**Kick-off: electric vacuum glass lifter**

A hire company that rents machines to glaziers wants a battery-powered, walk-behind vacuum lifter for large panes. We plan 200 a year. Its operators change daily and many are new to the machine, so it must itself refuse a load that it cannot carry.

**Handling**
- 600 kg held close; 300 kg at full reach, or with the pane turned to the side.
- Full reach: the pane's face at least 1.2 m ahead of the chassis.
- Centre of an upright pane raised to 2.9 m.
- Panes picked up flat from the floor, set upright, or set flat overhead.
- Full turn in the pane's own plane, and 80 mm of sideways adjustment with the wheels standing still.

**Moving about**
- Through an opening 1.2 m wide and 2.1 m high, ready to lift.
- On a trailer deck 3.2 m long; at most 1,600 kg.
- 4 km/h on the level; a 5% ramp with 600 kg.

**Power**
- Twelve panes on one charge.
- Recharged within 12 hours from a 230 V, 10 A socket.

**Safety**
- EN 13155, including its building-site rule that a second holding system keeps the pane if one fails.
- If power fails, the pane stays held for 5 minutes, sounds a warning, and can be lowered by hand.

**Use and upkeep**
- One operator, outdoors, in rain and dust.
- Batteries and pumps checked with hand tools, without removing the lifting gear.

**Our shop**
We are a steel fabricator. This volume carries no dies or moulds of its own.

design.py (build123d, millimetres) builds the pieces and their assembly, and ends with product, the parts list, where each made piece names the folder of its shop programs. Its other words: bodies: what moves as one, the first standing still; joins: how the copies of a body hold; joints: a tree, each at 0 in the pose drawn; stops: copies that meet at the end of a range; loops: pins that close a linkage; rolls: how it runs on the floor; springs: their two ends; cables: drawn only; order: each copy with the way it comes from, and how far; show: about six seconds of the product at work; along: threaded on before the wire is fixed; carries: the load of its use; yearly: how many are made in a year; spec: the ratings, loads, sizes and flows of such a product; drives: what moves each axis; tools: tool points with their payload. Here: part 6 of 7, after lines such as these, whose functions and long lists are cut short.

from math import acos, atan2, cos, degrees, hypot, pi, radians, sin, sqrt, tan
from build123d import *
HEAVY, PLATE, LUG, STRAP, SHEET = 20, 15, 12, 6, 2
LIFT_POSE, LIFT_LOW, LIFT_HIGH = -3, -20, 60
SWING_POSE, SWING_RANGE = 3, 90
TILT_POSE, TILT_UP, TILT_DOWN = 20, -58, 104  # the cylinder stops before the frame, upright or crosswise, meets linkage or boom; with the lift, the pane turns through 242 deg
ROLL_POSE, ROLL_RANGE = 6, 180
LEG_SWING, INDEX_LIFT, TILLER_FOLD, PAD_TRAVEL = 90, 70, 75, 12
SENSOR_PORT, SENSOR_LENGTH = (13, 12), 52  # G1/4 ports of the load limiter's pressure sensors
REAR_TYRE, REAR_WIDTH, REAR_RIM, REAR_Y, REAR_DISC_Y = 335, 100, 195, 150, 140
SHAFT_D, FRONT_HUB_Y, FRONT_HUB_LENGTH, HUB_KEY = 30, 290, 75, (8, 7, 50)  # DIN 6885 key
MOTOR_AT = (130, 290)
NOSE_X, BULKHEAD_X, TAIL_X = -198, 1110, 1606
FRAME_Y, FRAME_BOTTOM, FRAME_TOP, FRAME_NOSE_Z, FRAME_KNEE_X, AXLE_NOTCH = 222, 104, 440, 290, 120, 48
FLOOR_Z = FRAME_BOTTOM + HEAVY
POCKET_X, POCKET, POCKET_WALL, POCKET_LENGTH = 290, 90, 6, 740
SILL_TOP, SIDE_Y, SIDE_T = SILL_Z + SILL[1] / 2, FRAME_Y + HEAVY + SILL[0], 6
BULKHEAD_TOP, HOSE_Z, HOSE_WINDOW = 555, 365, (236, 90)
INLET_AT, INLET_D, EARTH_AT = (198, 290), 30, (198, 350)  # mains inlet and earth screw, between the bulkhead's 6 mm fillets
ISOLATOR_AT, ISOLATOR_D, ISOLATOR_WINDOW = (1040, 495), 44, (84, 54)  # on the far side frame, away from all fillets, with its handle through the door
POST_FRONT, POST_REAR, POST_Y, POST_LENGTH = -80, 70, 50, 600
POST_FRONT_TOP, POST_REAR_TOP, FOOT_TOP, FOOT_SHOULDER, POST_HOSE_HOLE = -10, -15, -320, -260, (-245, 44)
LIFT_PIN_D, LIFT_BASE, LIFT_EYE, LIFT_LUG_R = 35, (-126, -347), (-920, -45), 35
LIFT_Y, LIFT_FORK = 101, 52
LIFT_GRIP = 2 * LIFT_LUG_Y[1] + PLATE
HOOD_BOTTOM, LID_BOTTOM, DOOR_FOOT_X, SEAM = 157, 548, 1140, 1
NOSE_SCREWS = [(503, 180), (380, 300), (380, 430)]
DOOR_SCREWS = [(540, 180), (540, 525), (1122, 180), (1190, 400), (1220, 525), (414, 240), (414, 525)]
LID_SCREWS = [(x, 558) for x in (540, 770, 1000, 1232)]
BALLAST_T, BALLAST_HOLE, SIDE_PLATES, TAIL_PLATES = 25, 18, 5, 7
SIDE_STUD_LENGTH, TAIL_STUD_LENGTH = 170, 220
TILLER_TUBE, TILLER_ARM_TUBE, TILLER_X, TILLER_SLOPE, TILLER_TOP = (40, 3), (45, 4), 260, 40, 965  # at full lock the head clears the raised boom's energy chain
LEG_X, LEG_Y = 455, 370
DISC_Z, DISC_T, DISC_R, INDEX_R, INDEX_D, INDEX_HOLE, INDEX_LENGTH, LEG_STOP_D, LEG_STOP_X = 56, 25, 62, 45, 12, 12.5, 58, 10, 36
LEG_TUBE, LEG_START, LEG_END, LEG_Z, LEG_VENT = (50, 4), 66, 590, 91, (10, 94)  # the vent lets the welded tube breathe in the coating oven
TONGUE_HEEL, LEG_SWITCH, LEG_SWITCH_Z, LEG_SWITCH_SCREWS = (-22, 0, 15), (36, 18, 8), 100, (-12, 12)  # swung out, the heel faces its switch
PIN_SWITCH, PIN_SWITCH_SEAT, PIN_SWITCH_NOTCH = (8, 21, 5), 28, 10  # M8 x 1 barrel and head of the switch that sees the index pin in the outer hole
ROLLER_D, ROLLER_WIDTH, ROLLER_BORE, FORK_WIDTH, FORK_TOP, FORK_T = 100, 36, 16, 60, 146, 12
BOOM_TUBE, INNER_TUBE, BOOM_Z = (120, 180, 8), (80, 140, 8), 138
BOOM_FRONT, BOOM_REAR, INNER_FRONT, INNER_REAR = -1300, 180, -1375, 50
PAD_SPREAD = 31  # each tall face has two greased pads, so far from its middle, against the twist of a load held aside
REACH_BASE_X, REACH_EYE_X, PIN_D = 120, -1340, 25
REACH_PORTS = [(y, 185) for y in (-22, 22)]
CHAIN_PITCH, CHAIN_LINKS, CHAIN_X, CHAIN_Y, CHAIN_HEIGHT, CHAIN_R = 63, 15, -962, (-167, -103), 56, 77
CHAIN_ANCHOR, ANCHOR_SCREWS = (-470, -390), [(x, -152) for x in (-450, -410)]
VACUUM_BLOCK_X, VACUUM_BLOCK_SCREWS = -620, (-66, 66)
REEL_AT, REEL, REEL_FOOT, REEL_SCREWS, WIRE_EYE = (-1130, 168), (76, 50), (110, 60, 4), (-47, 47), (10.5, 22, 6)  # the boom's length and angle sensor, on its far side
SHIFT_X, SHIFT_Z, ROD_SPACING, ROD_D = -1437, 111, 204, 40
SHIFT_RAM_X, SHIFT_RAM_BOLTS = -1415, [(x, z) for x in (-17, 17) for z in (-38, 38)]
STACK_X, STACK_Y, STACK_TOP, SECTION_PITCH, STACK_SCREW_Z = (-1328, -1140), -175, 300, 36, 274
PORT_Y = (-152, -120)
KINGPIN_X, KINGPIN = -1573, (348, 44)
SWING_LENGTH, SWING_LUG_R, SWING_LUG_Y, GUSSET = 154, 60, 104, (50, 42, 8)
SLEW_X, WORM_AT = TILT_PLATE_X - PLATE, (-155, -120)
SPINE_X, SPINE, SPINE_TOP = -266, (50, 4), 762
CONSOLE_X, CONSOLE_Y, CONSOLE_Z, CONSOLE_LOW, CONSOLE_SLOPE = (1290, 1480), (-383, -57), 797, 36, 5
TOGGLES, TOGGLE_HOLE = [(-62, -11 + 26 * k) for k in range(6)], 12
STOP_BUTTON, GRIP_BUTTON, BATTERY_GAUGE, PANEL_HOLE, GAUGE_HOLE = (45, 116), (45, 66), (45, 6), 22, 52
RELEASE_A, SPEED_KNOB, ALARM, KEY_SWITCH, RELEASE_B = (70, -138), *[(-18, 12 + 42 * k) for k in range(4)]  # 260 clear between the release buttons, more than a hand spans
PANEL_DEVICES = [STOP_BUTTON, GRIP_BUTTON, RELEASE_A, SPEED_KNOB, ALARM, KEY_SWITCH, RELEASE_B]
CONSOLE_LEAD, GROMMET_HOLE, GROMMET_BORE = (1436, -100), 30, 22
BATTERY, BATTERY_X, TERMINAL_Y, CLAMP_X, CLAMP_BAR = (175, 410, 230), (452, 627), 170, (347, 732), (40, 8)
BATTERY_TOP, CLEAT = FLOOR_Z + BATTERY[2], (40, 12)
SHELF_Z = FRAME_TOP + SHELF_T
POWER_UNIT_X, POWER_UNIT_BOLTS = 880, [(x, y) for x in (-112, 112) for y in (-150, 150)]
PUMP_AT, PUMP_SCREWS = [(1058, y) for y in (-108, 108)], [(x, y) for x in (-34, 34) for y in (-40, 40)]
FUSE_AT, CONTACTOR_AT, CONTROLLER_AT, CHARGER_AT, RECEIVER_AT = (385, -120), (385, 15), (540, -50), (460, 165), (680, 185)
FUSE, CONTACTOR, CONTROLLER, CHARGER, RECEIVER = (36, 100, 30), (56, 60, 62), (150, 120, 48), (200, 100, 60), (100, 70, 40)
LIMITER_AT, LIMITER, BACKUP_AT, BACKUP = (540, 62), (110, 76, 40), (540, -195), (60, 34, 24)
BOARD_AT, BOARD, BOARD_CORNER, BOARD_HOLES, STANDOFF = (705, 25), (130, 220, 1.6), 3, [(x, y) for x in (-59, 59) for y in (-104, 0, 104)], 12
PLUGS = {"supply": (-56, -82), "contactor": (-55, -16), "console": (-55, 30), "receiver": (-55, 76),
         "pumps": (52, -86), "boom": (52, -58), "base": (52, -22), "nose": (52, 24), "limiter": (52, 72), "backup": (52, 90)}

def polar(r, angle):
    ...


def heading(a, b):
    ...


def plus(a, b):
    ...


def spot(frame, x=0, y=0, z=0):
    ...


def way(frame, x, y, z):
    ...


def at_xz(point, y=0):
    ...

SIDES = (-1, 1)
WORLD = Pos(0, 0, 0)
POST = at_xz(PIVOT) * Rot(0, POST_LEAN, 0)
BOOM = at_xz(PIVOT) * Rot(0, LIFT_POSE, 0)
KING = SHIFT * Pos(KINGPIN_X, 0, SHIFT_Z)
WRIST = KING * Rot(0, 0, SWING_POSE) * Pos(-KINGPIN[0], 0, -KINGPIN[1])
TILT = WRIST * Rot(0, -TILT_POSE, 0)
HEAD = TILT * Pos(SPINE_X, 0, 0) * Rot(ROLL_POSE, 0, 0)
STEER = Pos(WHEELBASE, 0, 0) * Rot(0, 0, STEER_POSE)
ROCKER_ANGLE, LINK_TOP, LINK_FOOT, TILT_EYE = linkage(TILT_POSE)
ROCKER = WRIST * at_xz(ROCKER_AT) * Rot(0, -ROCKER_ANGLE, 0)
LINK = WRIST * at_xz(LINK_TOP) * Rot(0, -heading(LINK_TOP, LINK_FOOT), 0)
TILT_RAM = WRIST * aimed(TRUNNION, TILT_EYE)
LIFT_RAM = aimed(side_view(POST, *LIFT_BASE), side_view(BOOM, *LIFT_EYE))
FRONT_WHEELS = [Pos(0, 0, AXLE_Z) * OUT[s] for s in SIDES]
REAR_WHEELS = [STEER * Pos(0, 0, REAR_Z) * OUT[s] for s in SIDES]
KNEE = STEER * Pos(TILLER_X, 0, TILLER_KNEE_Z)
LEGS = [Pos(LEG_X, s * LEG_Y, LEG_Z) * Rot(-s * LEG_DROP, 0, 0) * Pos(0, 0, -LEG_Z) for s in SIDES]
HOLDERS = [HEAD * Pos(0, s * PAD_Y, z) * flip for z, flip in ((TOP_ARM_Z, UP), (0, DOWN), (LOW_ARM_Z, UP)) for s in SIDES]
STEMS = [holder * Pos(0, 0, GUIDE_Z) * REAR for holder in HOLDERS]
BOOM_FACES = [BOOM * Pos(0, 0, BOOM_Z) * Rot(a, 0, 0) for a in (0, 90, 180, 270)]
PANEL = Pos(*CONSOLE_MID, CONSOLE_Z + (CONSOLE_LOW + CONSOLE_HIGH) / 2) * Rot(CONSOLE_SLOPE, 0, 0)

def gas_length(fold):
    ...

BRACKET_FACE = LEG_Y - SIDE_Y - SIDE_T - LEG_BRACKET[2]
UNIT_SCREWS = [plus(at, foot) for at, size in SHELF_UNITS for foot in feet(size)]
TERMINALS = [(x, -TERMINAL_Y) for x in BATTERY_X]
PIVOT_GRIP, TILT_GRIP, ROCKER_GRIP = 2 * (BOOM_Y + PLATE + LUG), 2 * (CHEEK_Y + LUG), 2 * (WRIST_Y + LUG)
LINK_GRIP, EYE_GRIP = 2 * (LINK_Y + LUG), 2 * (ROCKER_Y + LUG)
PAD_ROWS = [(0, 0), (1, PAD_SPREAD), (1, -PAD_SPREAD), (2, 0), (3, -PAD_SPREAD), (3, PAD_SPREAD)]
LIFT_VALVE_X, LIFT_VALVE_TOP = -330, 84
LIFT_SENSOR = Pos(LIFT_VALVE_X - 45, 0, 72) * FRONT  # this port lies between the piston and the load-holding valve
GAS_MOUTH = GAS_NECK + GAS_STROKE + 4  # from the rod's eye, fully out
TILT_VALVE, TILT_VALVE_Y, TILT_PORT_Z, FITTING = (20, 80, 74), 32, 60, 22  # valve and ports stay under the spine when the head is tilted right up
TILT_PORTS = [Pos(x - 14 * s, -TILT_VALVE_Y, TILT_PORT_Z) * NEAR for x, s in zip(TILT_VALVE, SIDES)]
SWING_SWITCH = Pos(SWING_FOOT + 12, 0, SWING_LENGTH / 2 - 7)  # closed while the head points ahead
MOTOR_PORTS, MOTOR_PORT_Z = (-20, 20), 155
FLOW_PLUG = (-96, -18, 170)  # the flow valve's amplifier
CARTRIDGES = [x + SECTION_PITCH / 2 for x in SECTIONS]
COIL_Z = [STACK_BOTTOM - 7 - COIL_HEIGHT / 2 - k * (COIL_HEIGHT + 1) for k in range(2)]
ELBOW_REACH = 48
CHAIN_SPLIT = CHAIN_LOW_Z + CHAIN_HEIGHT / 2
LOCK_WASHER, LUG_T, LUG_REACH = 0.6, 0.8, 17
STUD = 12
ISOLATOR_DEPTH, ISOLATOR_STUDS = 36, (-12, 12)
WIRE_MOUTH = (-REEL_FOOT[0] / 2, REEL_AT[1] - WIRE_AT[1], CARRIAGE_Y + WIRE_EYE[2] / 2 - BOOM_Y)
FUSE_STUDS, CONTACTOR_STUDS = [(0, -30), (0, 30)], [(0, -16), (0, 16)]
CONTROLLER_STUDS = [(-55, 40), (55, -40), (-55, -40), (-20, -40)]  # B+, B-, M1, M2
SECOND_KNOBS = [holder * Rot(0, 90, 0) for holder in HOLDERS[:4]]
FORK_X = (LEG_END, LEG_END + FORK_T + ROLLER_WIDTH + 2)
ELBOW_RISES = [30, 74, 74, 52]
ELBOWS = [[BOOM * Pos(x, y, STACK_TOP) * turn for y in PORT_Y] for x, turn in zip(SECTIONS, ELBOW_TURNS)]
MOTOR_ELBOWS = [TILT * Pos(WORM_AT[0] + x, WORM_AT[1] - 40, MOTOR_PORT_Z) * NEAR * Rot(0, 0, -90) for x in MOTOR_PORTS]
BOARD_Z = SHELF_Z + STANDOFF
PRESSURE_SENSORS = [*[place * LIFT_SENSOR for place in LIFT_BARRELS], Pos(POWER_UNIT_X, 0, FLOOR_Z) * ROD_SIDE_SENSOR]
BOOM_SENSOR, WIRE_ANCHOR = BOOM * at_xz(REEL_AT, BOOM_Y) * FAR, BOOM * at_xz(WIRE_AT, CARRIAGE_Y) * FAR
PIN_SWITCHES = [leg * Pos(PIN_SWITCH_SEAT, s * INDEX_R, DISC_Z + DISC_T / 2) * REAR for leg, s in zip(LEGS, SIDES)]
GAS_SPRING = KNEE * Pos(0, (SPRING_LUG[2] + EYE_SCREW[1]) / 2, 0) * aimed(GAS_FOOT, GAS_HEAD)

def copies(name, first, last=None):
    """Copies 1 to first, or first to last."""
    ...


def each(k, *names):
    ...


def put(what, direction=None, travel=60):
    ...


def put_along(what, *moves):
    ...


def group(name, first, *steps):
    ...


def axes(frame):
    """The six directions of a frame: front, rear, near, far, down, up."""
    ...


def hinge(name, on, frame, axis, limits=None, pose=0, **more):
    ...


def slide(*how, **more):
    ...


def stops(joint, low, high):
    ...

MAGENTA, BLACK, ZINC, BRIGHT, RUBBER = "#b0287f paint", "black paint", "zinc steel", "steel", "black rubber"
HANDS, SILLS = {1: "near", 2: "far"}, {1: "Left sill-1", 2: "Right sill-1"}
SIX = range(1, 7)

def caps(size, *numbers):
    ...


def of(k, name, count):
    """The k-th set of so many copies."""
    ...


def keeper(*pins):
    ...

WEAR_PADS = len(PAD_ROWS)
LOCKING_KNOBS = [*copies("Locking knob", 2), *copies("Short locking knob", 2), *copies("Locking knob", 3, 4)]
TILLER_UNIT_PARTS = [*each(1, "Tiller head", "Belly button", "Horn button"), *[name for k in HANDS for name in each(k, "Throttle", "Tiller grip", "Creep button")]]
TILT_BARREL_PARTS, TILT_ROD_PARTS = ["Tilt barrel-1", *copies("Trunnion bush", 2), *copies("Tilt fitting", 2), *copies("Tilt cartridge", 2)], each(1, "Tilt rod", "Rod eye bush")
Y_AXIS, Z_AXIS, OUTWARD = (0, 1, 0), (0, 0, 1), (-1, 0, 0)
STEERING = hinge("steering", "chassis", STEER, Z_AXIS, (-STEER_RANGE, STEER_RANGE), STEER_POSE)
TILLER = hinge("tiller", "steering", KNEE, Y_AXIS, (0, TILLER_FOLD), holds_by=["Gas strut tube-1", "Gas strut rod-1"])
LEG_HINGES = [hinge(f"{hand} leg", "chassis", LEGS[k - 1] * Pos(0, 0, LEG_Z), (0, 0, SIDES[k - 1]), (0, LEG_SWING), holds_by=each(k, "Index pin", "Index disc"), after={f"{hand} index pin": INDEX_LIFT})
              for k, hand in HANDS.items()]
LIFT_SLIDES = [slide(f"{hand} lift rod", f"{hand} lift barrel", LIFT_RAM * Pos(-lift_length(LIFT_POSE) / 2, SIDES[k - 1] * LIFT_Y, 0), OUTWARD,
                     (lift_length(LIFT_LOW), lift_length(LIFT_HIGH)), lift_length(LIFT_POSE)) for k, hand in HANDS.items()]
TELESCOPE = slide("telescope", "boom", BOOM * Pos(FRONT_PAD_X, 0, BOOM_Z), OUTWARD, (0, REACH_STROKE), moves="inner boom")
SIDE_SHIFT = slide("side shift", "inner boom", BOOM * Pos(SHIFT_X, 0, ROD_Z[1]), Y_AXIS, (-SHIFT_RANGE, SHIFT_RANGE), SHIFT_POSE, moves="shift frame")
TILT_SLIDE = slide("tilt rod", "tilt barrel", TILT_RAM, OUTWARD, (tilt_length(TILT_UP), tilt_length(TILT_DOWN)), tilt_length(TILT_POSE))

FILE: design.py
PAD_SLIDES = [slide(f"pad {k}", "pad frame", STEMS[k - 1], Z_AXIS, (0, PAD_TRAVEL)) for k in SIX]
JOINTS = [
    *[hinge(f"{hand} front wheel", "chassis", FRONT_WHEELS[k - 1] * Pos(0, 0, FRONT_HUB_Y - 60), (0, 0, -SIDES[k - 1])) for k, hand in HANDS.items()],
    STEERING, TILLER, hinge("strut rod", "steering", GAS_SPRING, Y_AXIS),
    slide("strut tube", "strut rod", GAS_SPRING * Pos(-GAS_MOUTH, 0, 0), OUTWARD, (gas_length(TILLER_FOLD), gas_length(0)), gas_length(0)),
    *[hinge(f"{hand} rear wheel", "steering", REAR_WHEELS[k - 1] * Pos(0, 0, REAR_Y), (0, 0, -SIDES[k - 1])) for k, hand in HANDS.items()],
    *LEG_HINGES,
    *[slide(f"{hand} index pin", f"{hand} leg", LEGS[k - 1] * Pos(INDEX_R, 0, LEG_Z), Z_AXIS, (0, INDEX_LIFT), loose=True) for k, hand in HANDS.items()],
    *[hinge(f"{hand} roller", f"{hand} leg", LEGS[k - 1] * Pos((sum(FORK_X) + FORK_T) / 2, 0, LEG_Z), OUTWARD) for k, hand in HANDS.items()],
    hinge("lift", "chassis", BOOM, Y_AXIS, (LIFT_LOW, LIFT_HIGH), LIFT_POSE, moves="boom"),
    *[hinge(f"{hand} lift barrel", "chassis", LIFT_RAM * Pos(0, SIDES[k - 1] * LIFT_Y, 0), Y_AXIS) for k, hand in HANDS.items()],
    *LIFT_SLIDES, TELESCOPE, SIDE_SHIFT,
    hinge("swing", "shift frame", KING, Z_AXIS, (-SWING_RANGE, SWING_RANGE), SWING_POSE, moves="wrist"),
    hinge("tilt", "wrist", WRIST, (0, -1, 0), (TILT_UP, TILT_DOWN), TILT_POSE, moves="tilt bracket"),
    hinge("rocker", "wrist", ROCKER, Y_AXIS), hinge("links", "rocker", LINK, Y_AXIS), hinge("tilt barrel", "wrist", TILT_RAM, Y_AXIS), TILT_SLIDE,
    hinge("rotation", "tilt bracket", HEAD * Pos(SLEW_X - SPINE_X - 50, 0, 0), (1, 0, 0), (-ROLL_RANGE, ROLL_RANGE), ROLL_POSE, moves="pad frame"),
    *PAD_SLIDES,
]
STOPS = [
    *stops(STEERING, ["Steering finger-1", "Steering stop-1"], ["Steering finger-1", "Steering stop-2"]),
    *stops(TILLER, *2 * [["Tiller stem-1", "Tiller stop-1"]]),
    *[stop for k, joint in zip(HANDS, LEG_HINGES) for stop in stops(joint, *[[f"Leg tongue-{k}", pin_name] for pin_name in of(k, "Leg stop", 2)])],
    *[stop for k, joint in zip(HANDS, LIFT_SLIDES) for stop in stops(joint, *2 * [each(k, "Lift rod", "Lift barrel")])],
    *stops(TELESCOPE, *2 * [["Reach rod-1", "Reach barrel-1"]]),
    *stops(SIDE_SHIFT, *2 * [["Shift piston rod-1", "Shift barrel-1"]]),
    *stops(TILT_SLIDE, *2 * [["Tilt rod-1", "Tilt barrel-1"]]),
    *[stop for k, joint in zip(SIX, PAD_SLIDES) for stop in stops(joint, each(k, "Stem washer", "Stem guide"), each(k, "Pad stem", "Stem guide"))],
]
LOOPS = [
    *[{"between": [f"{hand} lift rod", "boom"], "at": spot(BOOM * at_xz(LIFT_EYE, SIDES[k - 1] * LIFT_Y)), "axis": list(Y_AXIS)} for k, hand in HANDS.items()],
    {"between": ["links", "tilt bracket"], "at": spot(WRIST * at_xz(LINK_FOOT)), "axis": way(WRIST, *Y_AXIS)},
    {"between": ["tilt rod", "rocker"], "at": spot(WRIST * at_xz(TILT_EYE)), "axis": way(WRIST, *Y_AXIS)},
    {"between": ["strut tube", "tiller"], "at": spot(GAS_SPRING, -gas_length(0)), "axis": way(KNEE, *Y_AXIS)},
]


# ---------------------------------------------------------------- order of assembly
def capped(size, k, direction):
    return [put(name, direction, 30) for name in caps(size, k)]


def pinned(pin_name, size, k, frame, grip):
    """A pin and its keeper screw from the far side, then its cap and screw from the near side."""
    return [put(pin_name, way(frame, 0, 1, 0), grip + 20), *[put(name, way(frame, 0, 1, 0), 20) for name in keeper(pin_name)], *capped(size, k, way(frame, 0, -1, 0))]


def on_both(name, frame, travel=60, count=1, first=0):
    """The near and the far copies, each from its own side."""
    return [put(of(k + first, name, count), way(frame, 0, SIDES[k - 1], 0), travel) for k in HANDS]


def chassis_steps():
    front, rear, near, far, down, up = axes(WORLD)
    post_front, post_rear, _, _, _, post_up = axes(POST)
    _, steer_rear, steer_near, steer_far, _, _ = axes(STEER)
    yield from [put("Floor plate-1"), put(copies("Battery cleat", 2), up), *on_both("Main plate", WORLD), put("Fork pocket-1", down, 120), put("Bulkhead-1", rear), put("Bumper-1", front), put(copies("Tow eye", 2), front),
                put(copies("Axle seat", 2), up, 250),
                *[step for k, hand in HANDS.items() for step in (group(f"{hand} sill", SILLS[k], put(f"Sill nut plate-{k}", front, 200)), put(f"@{hand} sill", (near, far)[k - 1], 120))],
                *on_both("Side frame", WORLD, 120), put(copies("Tower plate", 2), rear),
                group("post", "Pivot boss-1", *on_both("Post side", POST), put("Post front-1", post_front), put("Post rear-1", post_rear), *on_both("Foot cover", POST, 150),
                      put(copies("Base lug", 4), post_front), put("Console arm-1", post_rear), put(copies("Console strut", 2), up)),
                put("@post", post_up, 350),
                group("steering head", "Head tube-1", put("Deck-1", down), put("Deck-2", up), put(copies("Steering stop", 2), down)),
                put("@steering head", rear, 220), put("Tail plate-1", rear), *on_both("Pivot bush", POST), put("Grease nipple-1", post_rear, 20), put_along("Grease nipple-4", (front, 70), (down, 200)),
                put(["Transaxle-1", *copies("Half shaft", 2)], down, 320), put(copies("Axle bolt", 4), up),
                put(each(1, "Steering cone", "Steering cup"), down), put("Steering seal-1", down, 20),
                group("spindle", "Spindle-1", put("Rear axle-1", steer_far, 260), put("Steering finger-1", up, 320)), put("@spindle", down, 320),
                put(each(2, "Steering cone", "Steering cup"), up, 110), put("Steering seal-2", up, 80), put("Tiller spacer-1", up, 80), put("Tiller key-1", steer_rear, 20),
                group("tiller arm", "Tiller hub-1", put("Tiller arm-1", steer_rear), put("Tiller cheek-1", steer_near), put("Tiller stop-1", up), put("Tiller cheek-2", steer_far),
                      put("Tiller lug-1", steer_rear)),
                put("@tiller arm", up, 80), *capped("Large", 1, up),
                group("tiller stem", "Tiller stem-1", put("Tiller boss-1", steer_far), put("Tiller lug-2", steer_rear)), put("@tiller stem", steer_rear), put(copies("Thrust washer", 2), steer_rear),
                put("Knee bolt-1", steer_near, 90), put("Knee nut-1", steer_far, 30), put(TILLER_UNIT_PARTS, up, 70), put("Tiller screw-1", steer_rear, 30),
                put(each(1, "Gas strut tube", "Gas strut rod"), steer_far), put(copies("Eye screw", 2), steer_far, 40)]
    for k, hand in HANDS.items():
        out, stub, inward = way(WORLD, 0, SIDES[k - 1], 0), way(STEER, 0, SIDES[k - 1], 0), way(STEER, 0, -SIDES[k - 1], 0)
        leg_down, leg_up = axes(LEGS[k - 1])[4:]
        yield from [put(f"Hub key-{k}", rear, 20), put(f"Front hub-{k}", out, 100), *capped("Medium", k, out), put(each(k, "Front rim", "Front tyre"), out, 150), put(of(k, "Wheel bolt", 4), out),
                    group(f"{hand} rear hub", f"Rear hub-{k}", put(each(2 * k - 1, "Hub inner ring", "Hub outer ring"), inward, 30), put(f"Hub spacer-{k}", stub, 80),
                          put(each(2 * k, "Hub inner ring", "Hub outer ring"), stub, 30)),
                    put(f"@{hand} rear hub", stub, 120), put(f"Axle washer-{k}", stub, 40), put(f"Axle nut-{k}", stub, 40), put(each(k, "Rear rim", "Rear tyre"), stub, 120), put(of(k + 2, "Wheel bolt", 4), stub),
                    group(f"{hand} leg bracket", f"Leg bracket-{k}", put(f"Index disc-{k}", out), put(of(k, "Leg stop", 2), leg_up, 40)), put(f"@{hand} leg bracket", out),
                    put(of(k, "Leg bolt", 4), out, 60), put(f"Leg switch-{k}", out, 20), put(of(k, "Leg switch screw", 2), out, 20), put(f"Pin switch-{k}", rear, 30),
                    group(f"{hand} stabiliser", f"Leg tube-{k}", put(f"Leg end-{k}", front), put(f"Leg tongue-{k}", front), put(f"Inner roller cheek-{k}", rear), put(f"Roller bridge-{k}", leg_up),
                          put(f"Outer roller cheek-{k}", rear), put(f"Roller-{k}", leg_down, 110), put(f"Roller axle-{k}", rear, 80)),
                    put(f"@{hand} stabiliser", leg_up, 120), put(f"Hinge bolt-{k}", leg_down, 95), put(f"Hinge nut-{k}", leg_up, 40), put(f"Index pin-{k}", leg_up, INDEX_LIFT),
                    put(of(k, "Side ballast bolt", 2), out, 30), *[put(name, out, SIDE_STUD_LENGTH) for name in of(k, "Side ballast", SIDE_PLATES)],
                    put(f"{('Left', 'Right')[k - 1]} ballast cover-1", out, 150), put(of(k, "Ballast nut", 2), out, 30)]
    yield from [put(copies("Tail ballast bolt", 2), rear, 30), *[put(name, rear, TAIL_STUD_LENGTH) for name in copies("Tail ballast", TAIL_PLATES)], put("Tail cover-1", rear, 220),
                put(of(3, "Ballast nut", 2), rear, 30)]


SIDE_SCREWS = len(NOSE_SCREWS + DOOR_SCREWS + LID_SCREWS)


def hood_screws(which):
    return [put(of(k, "Hood screw", SIDE_SCREWS)[which], way(WORLD, 0, SIDES[k - 1], 0), 20) for k in HANDS]

def cover_steps():
    """Lid and doors go on last, so they come off with the boom in place."""
    front, rear, near, far, down, up = axes(WORLD)
    return [group("lid", "Lid-1", put("Seam flange-2", down, 40)), put_along("@lid", (up, 35), (front, 150), (up, 30), (near, 700)),
            put("Left door-1", near, 15), put("Right door-1", far, 40), *hood_screws(slice(len(NOSE_SCREWS), None))]


def power_steps():
    front, rear, near, far, down, up = axes(WORLD)
    panel_front, panel_rear, _, _, panel_down, panel_up = axes(PANEL)
    return [put("Edge trim-1", front, 40), put("Mains inlet-1", rear, 40), put_along(copies("Inlet screw", 2), (rear, 90), (far, 220)),
            *[put(name, front, 20) for name in each(1, "Earth lock washer", "Earth lug", "Earth screw")],
            put("Power unit-1", up, 480), put(copies("Power unit screw", 4), up, 40), put("Pressure sensor-3", up, 20),
            put(copies("Vacuum pump", 2), up, 480), put(copies("Pump screw", 8), up, 30), put(copies("Vacuum filter", 2), up, 30),
            put("Battery isolator-1", far, 55), put(copies("Inlet screw", 3, 4), far, 40),
            put("Battery-1", up, 480), put("Battery-2", up, 480), put("Battery clamp-1", up, 120), put(copies("Battery bolt", 2), up, 280),
            group("electrics", "Shelf-1", put(each(1, "Main fuse", "Contactor", "Traction controller", "Charger", "Radio receiver", "Load limiter", "Alarm battery"), up),
                  put(copies("Unit screw", len(UNIT_SCREWS)), up, 20), put(copies("Board standoff", 6), up, 20), put("Valve board-1", up, 20), put(copies("Board screw", 6), up, 20)),
            put("@electrics", up, 160), put(copies("Shelf screw", 4), up, 30),
            group("console", "Console box-1", put(copies("Clinch nut", 2), panel_rear, 10), put(copies("Clinch nut", 3, 4), panel_front, 10), put("Console grommet-1", up, 20)),
            put("@console", up, 30), put(copies("Console bolt", 2), up),
            group("panel", "Console panel-1", put("Warning plate-1", panel_up, 20), put([*each(1, "Stop button", "Key switch", "Alarm", "Battery gauge", "Grip button", "Speed knob"), *copies("Release button", 2)], panel_up),
                  put(copies("Function switch", len(TOGGLES)), panel_down, 40), put(copies("Switch nut", len(TOGGLES)), panel_up, 30),
                  put([*copies("Ring nut", len(PANEL_DEVICES)), "Gauge nut-1"], panel_down, 50)),
            put("@panel", panel_up), put(copies("Panel screw", 2), panel_front, 20), put(copies("Panel screw", 3, 4), panel_rear, 20),
            group("nose hood", "Hood crown-1", put("Left shoulder-1", near), put("Right shoulder-1", far), put("Left hood side-1", near), put("Right hood side-1", far), put("Hood front-1", front),
                  put("Seam flange-1", rear, 20), put("Seam seal-1", rear, 20)),
            put("@nose hood", up, 480), *hood_screws(slice(len(NOSE_SCREWS))), put(copies("Hood screw", 2 * SIDE_SCREWS + 1, 2 * SIDE_SCREWS + 2), front, 20)]


def boom_steps():
    front, rear, near, far, down, up = axes(BOOM)
    faces = [way(BOOM_FACES[k], 0, 0, 1) for k, _ in PAD_ROWS]
    # An upper side pad goes in at the lower one's height, under the carriage's horn, and is then raised
    pad_ways = [[(front, 74), *([(down, 2 * PAD_SPREAD)] if y and (y > 0) == (k == 1) else []), (out, 150)] for (k, y), out in zip(PAD_ROWS, faces)]
    carriage = group("carriage", "Carriage back-1", put("Carriage side-1", near), put(copies("Guide boss", 2), far), put("Carriage side-2", far))
    inner = group("inner boom", "Inner tube-1", carriage, put("@carriage", front, 80), *on_both("Shift bush", BOOM, 40, 2), *on_both("Rod wiper", BOOM, 20, 2),
                  put("Grease nipple-5", down, 20), put("Grease nipple-6", up, 20),
                  *[step for k, out in enumerate(faces, 1) for step in (put(f"Pad shim-{k + WEAR_PADS}", out, 20), put(f"Rear wear pad-{k}", out, 20), put(of(k, "Wear pad screw", 2), out, 30))])
    outer = group("boom", "Boom tube-1", *on_both("Collar cheek", BOOM), put("Collar strap-1", up), put("Collar strap-2", down), put("Boom end-1", rear),
                  *on_both("Boom ear", BOOM), *on_both("Ear ring", BOOM), *on_both("Lift gusset", BOOM), put("Cross beam-1", rear, 90),
                  put(copies("Beam lug", 2), down), put("Hook plate-1", near), put("Hook bar-1", up), put("Hook plate-2", far),
                  put(["Reach barrel-1", "Reach rod-1"], front, 1480), *pinned("Reach base pin-1", "Small", 1, BOOM, BOOM_TUBE[0]),
                  group("boom cover", "Boom cover-1", put(copies("Boom grommet", 2), rear, 20)), put("@boom cover", rear, 20), put(copies("Boom cover screw", 4), rear, 20),
                  inner, put("@inner boom", front, 1450),
                  *[step for k, out in enumerate(faces, 1) for step in (
                      *[put_along(name, *pad_ways[k - 1]) for name in each(k, "Pad shim", "Front wear pad")], put(of(k, "Collar screw", 2), out, 40))],
                  *pinned("Reach eye pin-1", "Small", 2, BOOM, INNER_TUBE[0] + 40),
                  *on_both("Vacuum tank", BOOM, 120), *on_both("Tank screw", BOOM, 30, 2), put("Vacuum valve block-1", up), put(copies("Vacuum block screw", 2), up, 30),
                  put("Chain tray-1", near, 120), put(copies("Tray screw", 2), near, 30), put("Valve plate-1", near), put(copies("Valve plate bolt", 2), near, 40),
                  put(["Valve stack-1", *copies("Low elbow", 2), *copies("Middle elbow", 2), *copies("High elbow", 4)], near), put(copies("Stack bolt", 4), near, 90),
                  put(["Chain lower run-1", "Chain upper run-1"], up, 260), put_along(copies("Anchor screw", 2), (up, 80), (near, 120)),
                  put(copies("Anchor nut", 2), down, 15), put(copies("Chain bolt", 2), near, 90),
                  put("Boom sensor-1", far), put(copies("Boom sensor screw", 2), far, 20), put("Wire eye-1", far, 20), put("Wire eye screw-1", far, 30))
    return [*[put_along(each(k, "Lift barrel", "Lift rod", "Lowering knob"), (way(LIFT_RAM, -1, 0, 0), 100)) for k in HANDS], *pinned("Lift pin-1", "Medium", 3, POST, LIFT_GRIP),
            put(copies("Pressure sensor", 2), way(LIFT_RAM, -1, 0, 0), 20),
            outer, put("@boom", up, 200), *pinned("Pivot pin-1", "Large", 2, BOOM, PIVOT_GRIP), *pinned("Lift pin-2", "Medium", 4, BOOM, LIFT_GRIP),
            group("shift frame", "Shift flange-1", put(["Near shift ear-1", "Far shift ear-1"], rear), put(copies("Swing lug", 2), front),
                  put(copies("Swing gusset", 2), down), put(copies("Swing gusset", 3, 4), up)),
            put("@shift frame", front, 120), put(copies("Shift rod", 2), far, 340), *[step for k in range(3, 7) for step in capped("Large", k, near if k < 5 else far)],
            put(["Shift barrel-1", "Shift valve-1", "Shift piston rod-1"], near, 400), put(copies("Shift cylinder screw", 4), near, 50), put("Piston rod nut-1", far, 40)]


def wrist_steps():
    front, rear, near, far, down, up = axes(WRIST)
    king_front, _, king_near, _, king_down, king_up = axes(KING)
    tilt_front, tilt_rear, _, _, _, tilt_up = axes(TILT)
    return [group("wrist", "Tilt boss-1", *on_both("Wrist side", WRIST), put("Wrist floor-1", down), put("Wrist block-1", rear), *on_both("Long bush", WRIST, 40), put("Grease nipple-2", down, 20),
                  put(copies("Foot dowel", 2), rear, 40), put(each(1, "Swing housing", "Swing shaft", "Swing brake", "Swing switch"), rear), put_along(copies("Foot screw", 4), (front, 60), (up, 330))),
            put("@wrist", king_front, 150), put(copies("Swing shim", 2), king_near, 170), put("Tie bolt-1", king_up, 230), put(copies("Swing dowel", 2), king_down, 90), put(copies("Swing dowel", 3, 4), king_up, 90),
            put(copies("Swing screw", 6), king_down, 50), put(copies("Swing screw", 7, 12), king_up, 50), put("Tie nut-1", king_down, 40),
            group("rocker", "Rocker boss-1", *on_both("Rocker plate", WRIST), *on_both("Long bush", WRIST, 40, first=2), *on_both("Short bush", WRIST, 20),
                  put("Grease nipple-3", way(ROCKER, 0, 0, -1), 20)),
            put("@rocker", way(ROCKER, 1, 0, 0), 200), *pinned("Rocker pin-1", "Small", 4, WRIST, ROCKER_GRIP),
            put(TILT_BARREL_PARTS + TILT_ROD_PARTS, way(TILT_RAM, 0, 0, 1), 150), *on_both("Trunnion pin", WRIST, 40), *on_both("Trunnion screw", WRIST, 30, 4),
            *pinned("Rod eye pin-1", "Small", 5, WRIST, EYE_GRIP),
            group("tilt bracket", "Tilt plate-1", put(copies("Tilt cheek", 2), tilt_rear), put(copies("Tilt lug", 2), tilt_up), *on_both("Short bush", WRIST, 20, first=2), put("Cheek grommet-1", near, 20),
                  put(["Slew housing-1", "Slew output-1", *copies("Motor elbow", 2), *copies("Slew nipple", 2)], tilt_front), put(copies("Slew screw", 6), tilt_rear, 50)),
            put("@tilt bracket", tilt_front, 150), *pinned("Tilt pin-1", "Small", 3, WRIST, TILT_GRIP), put(copies("Tilt link", 2), tilt_up, 100),
            *pinned("Link pin-1", "Small", 6, WRIST, LINK_GRIP), *pinned("Link pin-2", "Small", 7, WRIST, LINK_GRIP)]


def pad_steps():
    front, rear, near, far, down, up = axes(HEAD)
    yield from [put("Rear hub plate-1", front), put(copies("Output screw", 8), front, 50), group("spine", "Spine-1", put("Low arm-1", down)), put("@spine", front),
                put(copies("Arm socket", 2), front), *on_both("Middle arm", HEAD, 200), put(copies("Crush tube", 8), front), put("Front hub plate-1", front), put(copies("Hub bolt", 8), front, 90),
                put("Spine liner-1", front, 80), put("Pad manifold-1", front), put(copies("Manifold screw", 2), front, 40),
                group("top arm", "Arm sleeve-1", *on_both("Top arm", HEAD), put("Sleeve nut plate-1", front)), put("@top arm", up, 470), put("Star knob-5", front, 30),
                put("Sleeve bolt-1", near, 90), put("Sleeve nut-1", far, 30), {**put(each(1, "Spine tie", "Arm tie")), "in_place": "tied"}]
    for k in SIX:
        out, holder = (near, far)[(k - 1) % 2], HOLDERS[k - 1]
        cheeks, second = of(k, "Holder cheek", 2), k <= len(SECOND_KNOBS)
        between = [*each(k, "Holder nut plate", "Stem guide"), *([f"Holder nut plate-{k + 6}"] if second else [])]
        yield from [group(f"holder {k}", cheeks[0], put(between, way(holder, 0, 1, 0)), put(cheeks[1], way(holder, 0, 1, 0))), put(f"@holder {k}", out, 170),
                    put(LOCKING_KNOBS[k - 1], rear, 30), *([put(f"Star knob-{k}", way(holder, 0, 0, -1), 30)] if second else []), put(f"Arm stop-{k}", rear, 70), put(f"Arm stop nut-{k}", front, 20),
                    group(f"stem {k}", f"Pad stem-{k}", put(f"Pad spring-{k}", rear, 150)), put(f"@stem {k}", front, 120),
                    put(f"Stem washer-{k}", rear, 40), put(f"Stem nut-{k}", rear, 40), put(each(k, "Pad disc", "Pad rubber"), front, 40)]


# ---------------------------------------------------------------- cables, hoses and tubes
def on(body, frame, *points):
    return [(body, Vector(spot(frame, *point))) for point in points]


def inside(*points):
    return on("chassis", WORLD, *points)


def cable(d, finish, *runs, start=None, end=None):
    """A smooth run through its points; start and end are the ways in which it leaves and arrives."""
    points = [point for run in runs for point in run]
    legs = [(b - a).normalized() for (_, a), (_, b) in zip(points, points[1:])]
    ways = [Vector(start) if start else legs[0], *[a + b for a, b in zip(legs, legs[1:])], Vector(end) if end else legs[-1]]
    return {"d": d, "finish": finish, "through": [[body, [round(v, 1) for v in at], [round(v, 3) for v in to.normalized()]] for (body, at), to in zip(points, ways)]}


def stud(at, size, place):
    return (*plus(at, place), SHELF_Z + size[2] + STUD)


def plug(name, across_by=0):
    return (*plus(BOARD_AT, plus(PLUGS[name], (0, across_by))), BOARD_Z + BOARD[2] + PLUG_HEIGHT)


def arch(a, b, top, *via):
    """Up from one terminal, over, and down onto another."""
    return inside(a, *(via or [((a[0] + b[0]) / 2, (a[1] + b[1]) / 2, top)]), b)


def lead(d, finish, *runs):
    return cable(d, finish, *runs, start=(0, 0, 1), end=(0, 0, -1))


def to_tail(y, z, rise_y):
    """Through the bulkhead's window, under the post and up behind it."""
    return inside((BULKHEAD_X - 15, y, z), (BULKHEAD_X + 45, y, z), (1290, (y + rise_y) / 2, z - 5), (1385, rise_y, 470), (1415, rise_y, 600), (1452, rise_y, 715))


def past_tail(rise_y):
    """Behind the console, and up outside the sweep of the boom's tail and ear."""
    aside = (rise_y - BUNDLE_Y) / 2
    return inside((1510, -60 + aside, 785), (1555, TAIL_LANE_Y + aside, 900))


def to_tray(rise_y, z):
    return [*past_tail(rise_y), *on("boom", BOOM, (125, LANE_Y, z - 70), (50, LANE_Y, z), (-60, LANE_Y, z))]


def to_far_side(above):
    """Round the far side of the post, and forward under the boom."""
    return [*inside((1390, 150, 890 + above)), *on("boom", BOOM, (-60, 152, above - 55))]


def over_kingpin(above):
    """A slack loop above the shift frame, then forward over the swing's axis."""
    return [*on("shift frame", WRIST, (508, -20, 272 + above), (508, 85, 256 + above), (446, 147, 238 + above), (384, 82, 220 + above)), *on("wrist", WRIST, (332, 14, 206 + above))]


def to_motor(above):
    """A flat service loop above the boom, then a sag along the wrist's near side."""
    return [*on("inner boom", BOOM, (-1090, -138, 380 + above), (-930, -134, 380 + above), (-855, -60, 368 + above), (-930, 14, 354 + above), (-1150, 4, 335 + above), (-1330, -30, 312 + above)),
            *on("shift frame", WRIST, (505, -50, 222 + above), (425, -112, 204 + above)), *on("wrist", WRIST, (325, -125, 135 + above), (185, -125, 94 + above), (46, -135, 108 + above)),
            *on("tilt bracket", TILT, (-10, -160, 180 + above))]


def to_shift(out):
    """Back, down past the energy chain, and forward to the side shift's valve."""
    return on("inner boom", BOOM, (-1075, -200, 358 + out), (-960, -205, 340 + out), (-872 + out, -215, 272), (-836 + out, -230, 156), (-902, -250, 55 - out), (-1037, -275, 35 - out), (-1180, -305, 92 - out))


HOSE, TUBE, LOOM, POWER, WIRE, SIGNAL = 12, 8, 10, 10, 5, 4
PAIR_SLEEVE, BUNDLE_SLEEVE = 29, 42
RED, LANE_Y, BUNDLE_Y, TAIL_LANE_Y, PLUG_HEIGHT = "#c0281e plastic", -91, -25, -105, 10
FUSE_IN, FUSE_OUT = [stud(FUSE_AT, FUSE, at) for at in FUSE_STUDS]
FUSE_TAPS = [(*plus(FUSE_AT, (9 * s, 0)), SHELF_Z + FUSE[2]) for s in SIDES]
SWITCH_IN, SWITCH_OUT = [stud(CONTACTOR_AT, CONTACTOR, at) for at in CONTACTOR_STUDS]
B_PLUS, B_MINUS, *MOTOR_OUT = [stud(CONTROLLER_AT, CONTROLLER, at) for at in CONTROLLER_STUDS]
POST_TOP = BATTERY_TOP + 14
VALVE_FACE, VALVE_Z = POWER_UNIT_X + 70, FLOOR_Z + 236
RELAY_STUDS = [(POWER_UNIT_X, y, FLOOR_Z + 210) for y in (-160, -120)]
CONTROLLER_TOP, CHARGER_TOP = SHELF_Z + CONTROLLER[2], SHELF_Z + CHARGER[2]
ISOLATOR_OUT, ISOLATOR_IN = [(ISOLATOR_AT[0] + x, SIDE_Y + SIDE_T - ISOLATOR_DEPTH - STUD, ISOLATOR_AT[1]) for x in ISOLATOR_STUDS]


def limiter(x, y):
    return (*plus(LIMITER_AT, (x, y)), SHELF_Z + LIMITER[2])


def electrics():
    yield lead(POWER, RED, inside((*TERMINALS[0], POST_TOP), (*TERMINALS[0], SHELF_Z), (*TERMINALS[0], 488), (418, -158, 520), FUSE_IN))
    yield lead(POWER, RED, arch((BATTERY_X[0], TERMINAL_Y, POST_TOP), (BATTERY_X[1], TERMINAL_Y, POST_TOP), 420))
    yield cable(POWER, RUBBER, inside((*TERMINALS[1], POST_TOP), (680, -182, 415), (800, -190, 418), (920, -185, 490), (1030, -60, 530), (1052, 130, 510), ISOLATOR_IN), start=Z_AXIS, end=Y_AXIS)
    yield cable(POWER, RUBBER, inside(ISOLATOR_OUT, (1020, 130, 515), (950, -20, 555), (800, -72, 572), (650, -82, 568), B_MINUS), start=(0, -1, 0), end=(0, 0, -1))
    yield lead(POWER, RED, arch(FUSE_OUT, SWITCH_IN, 562))
    yield lead(POWER, RED, arch(SWITCH_OUT, B_PLUS, 560))
    yield lead(POWER, RED, arch(B_PLUS, RELAY_STUDS[0], 0, (560, -30, 570), (740, -140, 550), (860, -160, 460)))
    yield lead(POWER, RUBBER, arch(B_MINUS, RELAY_STUDS[1], 0, (650, -100, 550), (780, -115, 525), (865, -120, 440)))
    for out, y, finish in zip(MOTOR_OUT, (-110, -60), (RED, RUBBER)):
        yield lead(POWER, finish, arch(out, (MOTOR_AT[0], y, MOTOR_AT[1] + 72), 0, (430, y - 20, 565), (260, y, 520), (150, y, 440)))
    yield lead(WIRE, RUBBER, arch((560, -95, CONTROLLER_TOP), (MOTOR_AT[0], -182, MOTOR_AT[1] + 50), 0, (500, -150, 550), (280, -182, 510), (145, -182, 420)))
    yield lead(WIRE, RED, arch((400, 150, CHARGER_TOP), FUSE_TAPS[0], 0, (365, 80, 555), (362, -70, 545)))
    yield lead(WIRE, RUBBER, arch((530, 150, CHARGER_TOP), B_MINUS, 560))
    yield lead(WIRE, RED, arch(FUSE_TAPS[1], plug("supply", 2.5), 0, (450, -85, 545), (610, -55, 530)))
    yield lead(WIRE, RUBBER, arch(B_MINUS, plug("supply", -2.5), 535))
    yield lead(WIRE, RUBBER, arch(plug("contactor"), (*plus(CONTACTOR_AT, (16, 0)), SHELF_Z + CONTACTOR[2]), 0, (610, 15, 540), (450, 15, 545)))
    pins, (y, z) = BULKHEAD_X - 6, INLET_AT
    yield cable(TUBE, RUBBER, inside((pins, y + 5, z - 4), (1035, y + 8, 335), (950, y + 8, 440), (780, y, 535), (600, y - 8, 555), (545, 190, CHARGER_TOP)), start=(-1, 0, 0), end=(0, 0, -1))
    yield cable(3, "#7fb82e plastic", inside((pins, y - 4, z + 4), (pins - 13, y - 3, z + 16), (BULKHEAD_X - LOCK_WASHER - 2.5, y, EARTH_AT[1] - LUG_REACH)), start=(-1, 0, 0), end=Z_AXIS)
    yield lead(LOOM, RUBBER, arch((*RECEIVER_AT, SHELF_Z + RECEIVER[2]), plug("receiver"), 535))
    yield lead(WIRE, RUBBER, arch((*BACKUP_AT, SHELF_Z + BACKUP[2]), plug("backup"), 0, (570, -160, 525), (690, 0, 568), (750, 100, 525)))
    yield cable(LOOM, RUBBER, inside(plug("base"), (785, -10, 510), (812, -30, 465), (812, -32, FLOOR_Z + 242)), start=Z_AXIS, end=(0, 0, -1))
    flow_x, flow_y, flow_z = plus((POWER_UNIT_X, 0, FLOOR_Z - 12), FLOW_PLUG)
    yield cable(WIRE, RUBBER, inside(plug("base", -6), (778, -30, 500), (795, -65, 450), (flow_x, -62, 320), (flow_x - 5, flow_y, flow_z)), start=Z_AXIS, end=Y_AXIS)
    for s in SIDES:
        yield lead(WIRE, RUBBER, arch(plug("pumps", 3 * s), (PUMP_AT[0][0], s * 170, FLOOR_Z + 72), 0, (800, s * 55 - 40, 535), (950, s * 150, 480), (1050, s * 168, 330)))
    # console
    yield cable(LOOM, RUBBER, inside(plug("console"), (740, 20, 540), (950, -70, 450)), to_tail(-80, 392, CONSOLE_LEAD[1]), inside((*CONSOLE_LEAD, CONSOLE_Z - 25), (*CONSOLE_LEAD, CONSOLE_Z + 4)),
                on("chassis", PANEL, (*STOP_BUTTON, -40)), start=Z_AXIS)
    yield cable(WIRE, RUBBER, inside(plug("console", -9), (740, 8, 530), (950, -82, 440)), to_tail(-92, 384, CONSOLE_LEAD[1] - 8),
                inside(*[(CONSOLE_LEAD[0] - 5, CONSOLE_LEAD[1] - 6, CONSOLE_Z + z) for z in (-25, 4)]), on("chassis", PANEL, (ALARM[0] + 36, ALARM[1] + 25, -33), (ALARM[0] + 11, ALARM[1], -28)), start=Z_AXIS)
    yield cable(WIRE, RUBBER, inside((flow_x + 5, flow_y, flow_z), (flow_x + 14, -70, 320), (870, -85, 385), (980, -98, 385)), to_tail(-104, 376, CONSOLE_LEAD[1] - 16),
                inside(*[(CONSOLE_LEAD[0] + 2, CONSOLE_LEAD[1] - 8, CONSOLE_Z + z) for z in (-25, 4)]),
                on("chassis", PANEL, (30, 74, -40), (8, SPEED_KNOB[1] + 18, -32), (SPEED_KNOB[0] + 11, SPEED_KNOB[1], -24)), start=(0, -1, 0))
    devices = [*[(at, PANEL_HOLE) for at in (GRIP_BUTTON, STOP_BUTTON, RELEASE_B, KEY_SWITCH, ALARM, SPEED_KNOB)], *[(at, 18) for at in TOGGLES]]
    for (a, a_size), (b, b_size) in [*zip(devices, devices[1:]), *[((BATTERY_GAUGE, GAUGE_HOLE), (at, PANEL_HOLE)) for at in (GRIP_BUTTON, RELEASE_A)]]:
        yield cable(WIRE, RUBBER, on("chassis", PANEL, (*plus(a, polar(a_size / 2, heading(a, b))), -20), (*plus(b, polar(b_size / 2, heading(b, a))), -20)))
    yield cable(LOOM - 2, RUBBER, inside((580, 0, CONTROLLER_TOP), (640, 100, 555), (950, 90, 450)), to_tail(80, 392, 75), inside((1500, 90, 800)),
                on("steering", STEER, (60, 80, 790), (125, 70, 720), (190, 65, 775)), on("tiller", STEER, (TILLER_X - 45, 5, 880), (TILLER_X - 28, 0, TILLER_TOP)), start=Z_AXIS, end=Z_AXIS)
    # boom
    yield cable(LOOM, RUBBER, inside(plug("nose"), (800, 55, 515), (950, 60, 440)), to_tail(58, 392, -10), to_tray(-10, 126), on("boom", BOOM, (-280, LANE_Y, 165), (-400, LANE_Y, 196), (-450, LANE_Y, CHAIN_SPLIT)), start=Z_AXIS, end=way(BOOM, 0, 0, -1))
    yield cable(LOOM - 2, RUBBER, inside(plug("boom"), (800, -50, 515), (950, -60, 440)), to_tail(-62, 392, 2), inside((1480, 40, 790)), to_far_side(12),
                on("boom", BOOM, (-150, 160, 35), (-225, 140, 120), (-300, 95, 195), (-460, 70, 268), (VACUUM_BLOCK_X + 55, 0, 290)), start=Z_AXIS)
    yield cable(LOOM, RUBBER, on("inner boom", BOOM, (-1040, CHAIN_Y[0], 255), (-1055, -200, 235), (-1110, -200, COIL_Z[0]), (CARTRIDGES[-1] + 14, STACK_Y - 10, COIL_Z[0])), start=way(BOOM, 0, -1, 0), end=way(BOOM, -1, 0, 0))
    # load limiter
    yield lead(WIRE, RUBBER, arch(limiter(40, 20), plug("limiter"), 0, (620, 90, 530), (720, 97, 525)))
    for s, hand, sensor in zip(SIDES, HANDS.values(), PRESSURE_SENSORS):
        y, tip = 5 * s, LIFT_SENSOR.position.X - SENSOR_LENGTH
        yield cable(SIGNAL, RUBBER, inside(limiter(0, 12 * s), (640, 24 + y, 570), (950, -12 + y, 455), (BULKHEAD_X - 15, y, 388), (BULKHEAD_X + 45, y, 390)),
                    on("chassis", POST, (-32, y, -612), (-4, y, -450), (-18, y, -305), (POST_FRONT + PLATE / 2, y, POST_HOSE_HOLE[0] - 14), (-150, 2 * y, -245)),
                    on(f"{hand} lift barrel", LIFT_RAM, (-200, s * 45, 100), (LIFT_VALVE_X, s * 55, 84), (tip, s * (LIFT_Y - 44), 78), (tip - 24, s * (LIFT_Y - 22), 74)),
                    on(f"{hand} lift barrel", sensor, (0, 0, SENSOR_LENGTH)), start=Z_AXIS, end=way(sensor, 0, 0, -1))
    yield lead(SIGNAL, RUBBER, inside(limiter(-15, 0), (640, 66, 572), (870, 24, 515)), on("chassis", PRESSURE_SENSORS[2], (0, 0, SENSOR_LENGTH)))
    yield cable(WIRE, RUBBER, inside(limiter(20, 20), (640, 115, 545), (950, 104, 440)), to_tail(94, 384, 60), inside((1472, 72, 800)), to_far_side(22),
                on("boom", BOOM, (-142, 160, 44), (-218, 140, 127), (-300, 104, 190), (-480, 84, 196), (-900, 84, 194), (-1030, 85, 172)), on("boom", BOOM_SENSOR, (REEL[0] / 2, 0, REEL[1] / 2)),
                start=Z_AXIS, end=way(BOOM, -1, 0, 0))
    # The sensor's measuring wire runs off its drum as the boom extends.
    yield cable(1, "stainless steel", on("boom", BOOM_SENSOR, WIRE_MOUTH), on("inner boom", WIRE_ANCHOR, (WIRE_EYE[1] / 2, 0, WIRE_EYE[2] / 2)))
    yield cable(SIGNAL, RUBBER, inside(limiter(20, -20), (640, 40, 555), (950, 44, 435)), to_tail(44, 384, -19), to_tray(-19, 118),
                on("boom", BOOM, (-280, LANE_Y, 150), (-385, LANE_Y, 178), (-425, LANE_Y, CHAIN_SPLIT)), start=Z_AXIS, end=way(BOOM, 0, 0, -1))
    yield cable(SIGNAL, RUBBER, on("inner boom", BOOM, (-1035, -110, STACK_TOP), (-1085, -92, 335), (-1260, -92, 340), (-1370, -92, 348)), over_kingpin(17),
                on("wrist", WRIST, (270, 0, 192)), on("wrist", WRIST * at_xz(KINGPIN) * SWING_SWITCH, (0, 0, 16)), start=way(BOOM, 0, 0, 1), end=way(WRIST, 0, 0, -1))
    for s in SIDES:
        y, gap = LEG_Y - BRACKET_FACE + LEG_SWITCH[2] / 2, (HOOD_BOTTOM + FRAME_BOTTOM + POCKET / 2) / 2  # between the hood's edge and the fork pocket
        yield cable(SIGNAL, RUBBER, inside((LEG_X, s * y, LEG_SWITCH_Z + LEG_SWITCH[1] / 2), (LEG_X, s * y, 135), (425, s * y, 160), (360, s * 322, gap + 2), (322, s * 308, gap), (312, s * 290, gap),
                                           (310, s * 268, 175), (312, s * 262, 260), (314, s * 260, 440), (345, s * 215, 530), (450, 50 + s * 70, 562), limiter(-35, 20 * s)), start=Z_AXIS, end=(0, 0, -1))
        k, r = SIDES.index(s), s * INDEX_R
        yield cable(SIGNAL - 1, RUBBER, on("chassis", PIN_SWITCHES[k], (0, 0, PIN_SWITCH[2])),
                    on("chassis", LEGS[k], (45, r - s * 2, 58), (44, r - s * 16, 49), (30, -s * 12, 52), (0, -s * 27, 53), (-48, -s * 30, 52), (-66, -s * 34, 72), (-68, -s * 38, 130)),
                    inside((355, s * 327, gap + 2), (317, s * 311, gap), (307, s * 290, gap), (305, s * 268, 175), (307, s * 262, 260), (309, s * 260, 440), (340, s * 215, 533), (445, 50 + s * 78, 564),
                           limiter(-45, 20 * s)), start=(1, 0, 0), end=(0, 0, -1))


def hydraulics():
    """Over the whole of shift, swing and tilt, the motor's hoses need 1700 and are 1870 long; the swing's need 540 and are 630 or more; the tilt's need 540 and are 730 or more."""
    ahead, behind = way(BOOM, -1, 0, 0), way(BOOM, 1, 0, 0)
    for k, s in enumerate(SIDES):
        hand, y = HANDS[k + 1], 8 * s
        yield cable(HOSE, RUBBER, inside((VALVE_FACE, 14 + 12 * s, VALVE_Z), (BULKHEAD_X, y, HOSE_Z)), on("chassis", POST, (-15, y, -620), (15, y, -450), (0, y, -290), (POST_FRONT + PLATE / 2, y, POST_HOSE_HOLE[0]), (-150, 3 * y, -225)),
                    on(f"{hand} lift barrel", LIFT_RAM, (-190, s * (LIFT_Y - 20), 95), (LIFT_VALVE_X + 45, s * LIFT_Y, 72)), start=(1, 0, 0), end=way(LIFT_RAM, -1, 0, 0))
        yield cable(HOSE, RUBBER, on("near lift barrel", LIFT_RAM, (LIFT_VALVE_X + 25 * s, 24 - LIFT_Y, 60)), on("far lift barrel", LIFT_RAM, (LIFT_VALVE_X + 25 * s, LIFT_Y - 24, 60)))
        yield cable(HOSE, RUBBER, inside((VALVE_FACE, -32 + 12 * s, VALVE_Z)), to_tail(-36 + 8 * s, HOSE_Z, 24 + 8 * s), inside((1575, 16 + 8 * s, 815)),
                    on("boom", BOOM, *[(x, REACH_PORTS[k][0], z) for x, z in ((275, 100), (255, 170), (BOOM_REAR + 10, REACH_PORTS[k][1]), (REACH_BASE_X + 26, REACH_PORTS[k][1]))]), start=(1, 0, 0))
        yield cable(HOSE, RUBBER, inside((POWER_UNIT_X + 65, 20 * s, FLOOR_Z + 140), (1030, 20 * s, 300)), to_tail(20 * s, 338, -32 + 7 * s), to_tray(-32 + 7 * s, 102 + 7 * s),
                    on("boom", BOOM, (CHAIN_ANCHOR[1], LANE_Y, 102 + 7 * s)), start=(1, 0, 0))
        port = PORT_Y[k]
        yield cable(HOSE, RUBBER, on("inner boom", BOOM, (-1062, port, STACK_TOP), (-1107, port, STACK_TOP + 45), (-1152, port, STACK_TOP)), start=way(BOOM, 0, 0, 1), end=way(BOOM, 0, 0, -1))
        swing, tilt, rotation, shift = [on("inner boom", pair[k], (-ELBOW_REACH, 0, rise)) for pair, rise in zip(ELBOWS, ELBOW_RISES)]
        yield cable(HOSE, RUBBER, shift, to_shift(7 * s), on("inner boom", BOOM, (SHIFT_RAM_X + 130, -314, SHIFT_Z - 14 * s)), start=way(ELBOWS[3][k], -1, 0, 0), end=ahead)
        yield cable(HOSE, RUBBER, swing, over_kingpin(7 * s),
                    on("wrist", WRIST, (272, 18 * s, 174), (254, 20 * s, KINGPIN[1] + SWING_LENGTH / 2 - 7)), start=ahead, end=way(WRIST, 0, 0, -1))
        yield cable(HOSE, RUBBER, rotation, to_motor(7 * s), on("tilt bracket", TILT, (WORM_AT[0] + 100 + MOTOR_PORTS[k], -178, 255 + y), (WORM_AT[0] + 42 + MOTOR_PORTS[k], -188, 275 + y)),
                    on("tilt bracket", MOTOR_ELBOWS[k], (-ELBOW_REACH, 0, ELBOW_RISES[0])), start=behind, end=way(TILT, 0, 0, -1))
        x = TILT_PORTS[k].position.X
        yield cable(HOSE, RUBBER, tilt, on("shift frame", WRIST, (520, -115 + y, 288)), on("wrist", WRIST, (394, -112 + y, 242), (285, -108 + y, 256), (224, -108 + y, 322), (238, -135 + y, 402)),
                    on("tilt barrel", TILT_RAM, (x - 40, -165, 110), (x, -130, 74)), on("tilt barrel", TILT_RAM * TILT_PORTS[k], (0, 0, FITTING)), start=ahead, end=way(TILT_RAM, 0, 1, 0))
    # Woven sleeves keep the bundles together and from chafing.
    yield cable(PAIR_SLEEVE, RUBBER, to_motor(0))
    yield cable(PAIR_SLEEVE, RUBBER, to_shift(0))
    yield cable(BUNDLE_SLEEVE, RUBBER, inside((1452, BUNDLE_Y, 715)), past_tail(BUNDLE_Y), on("boom", BOOM, (140, TAIL_LANE_Y + 5, 30)))
    yield cable(BUNDLE_SLEEVE, RUBBER, to_far_side(11), on("boom", BOOM, (-125, 164, 8)))
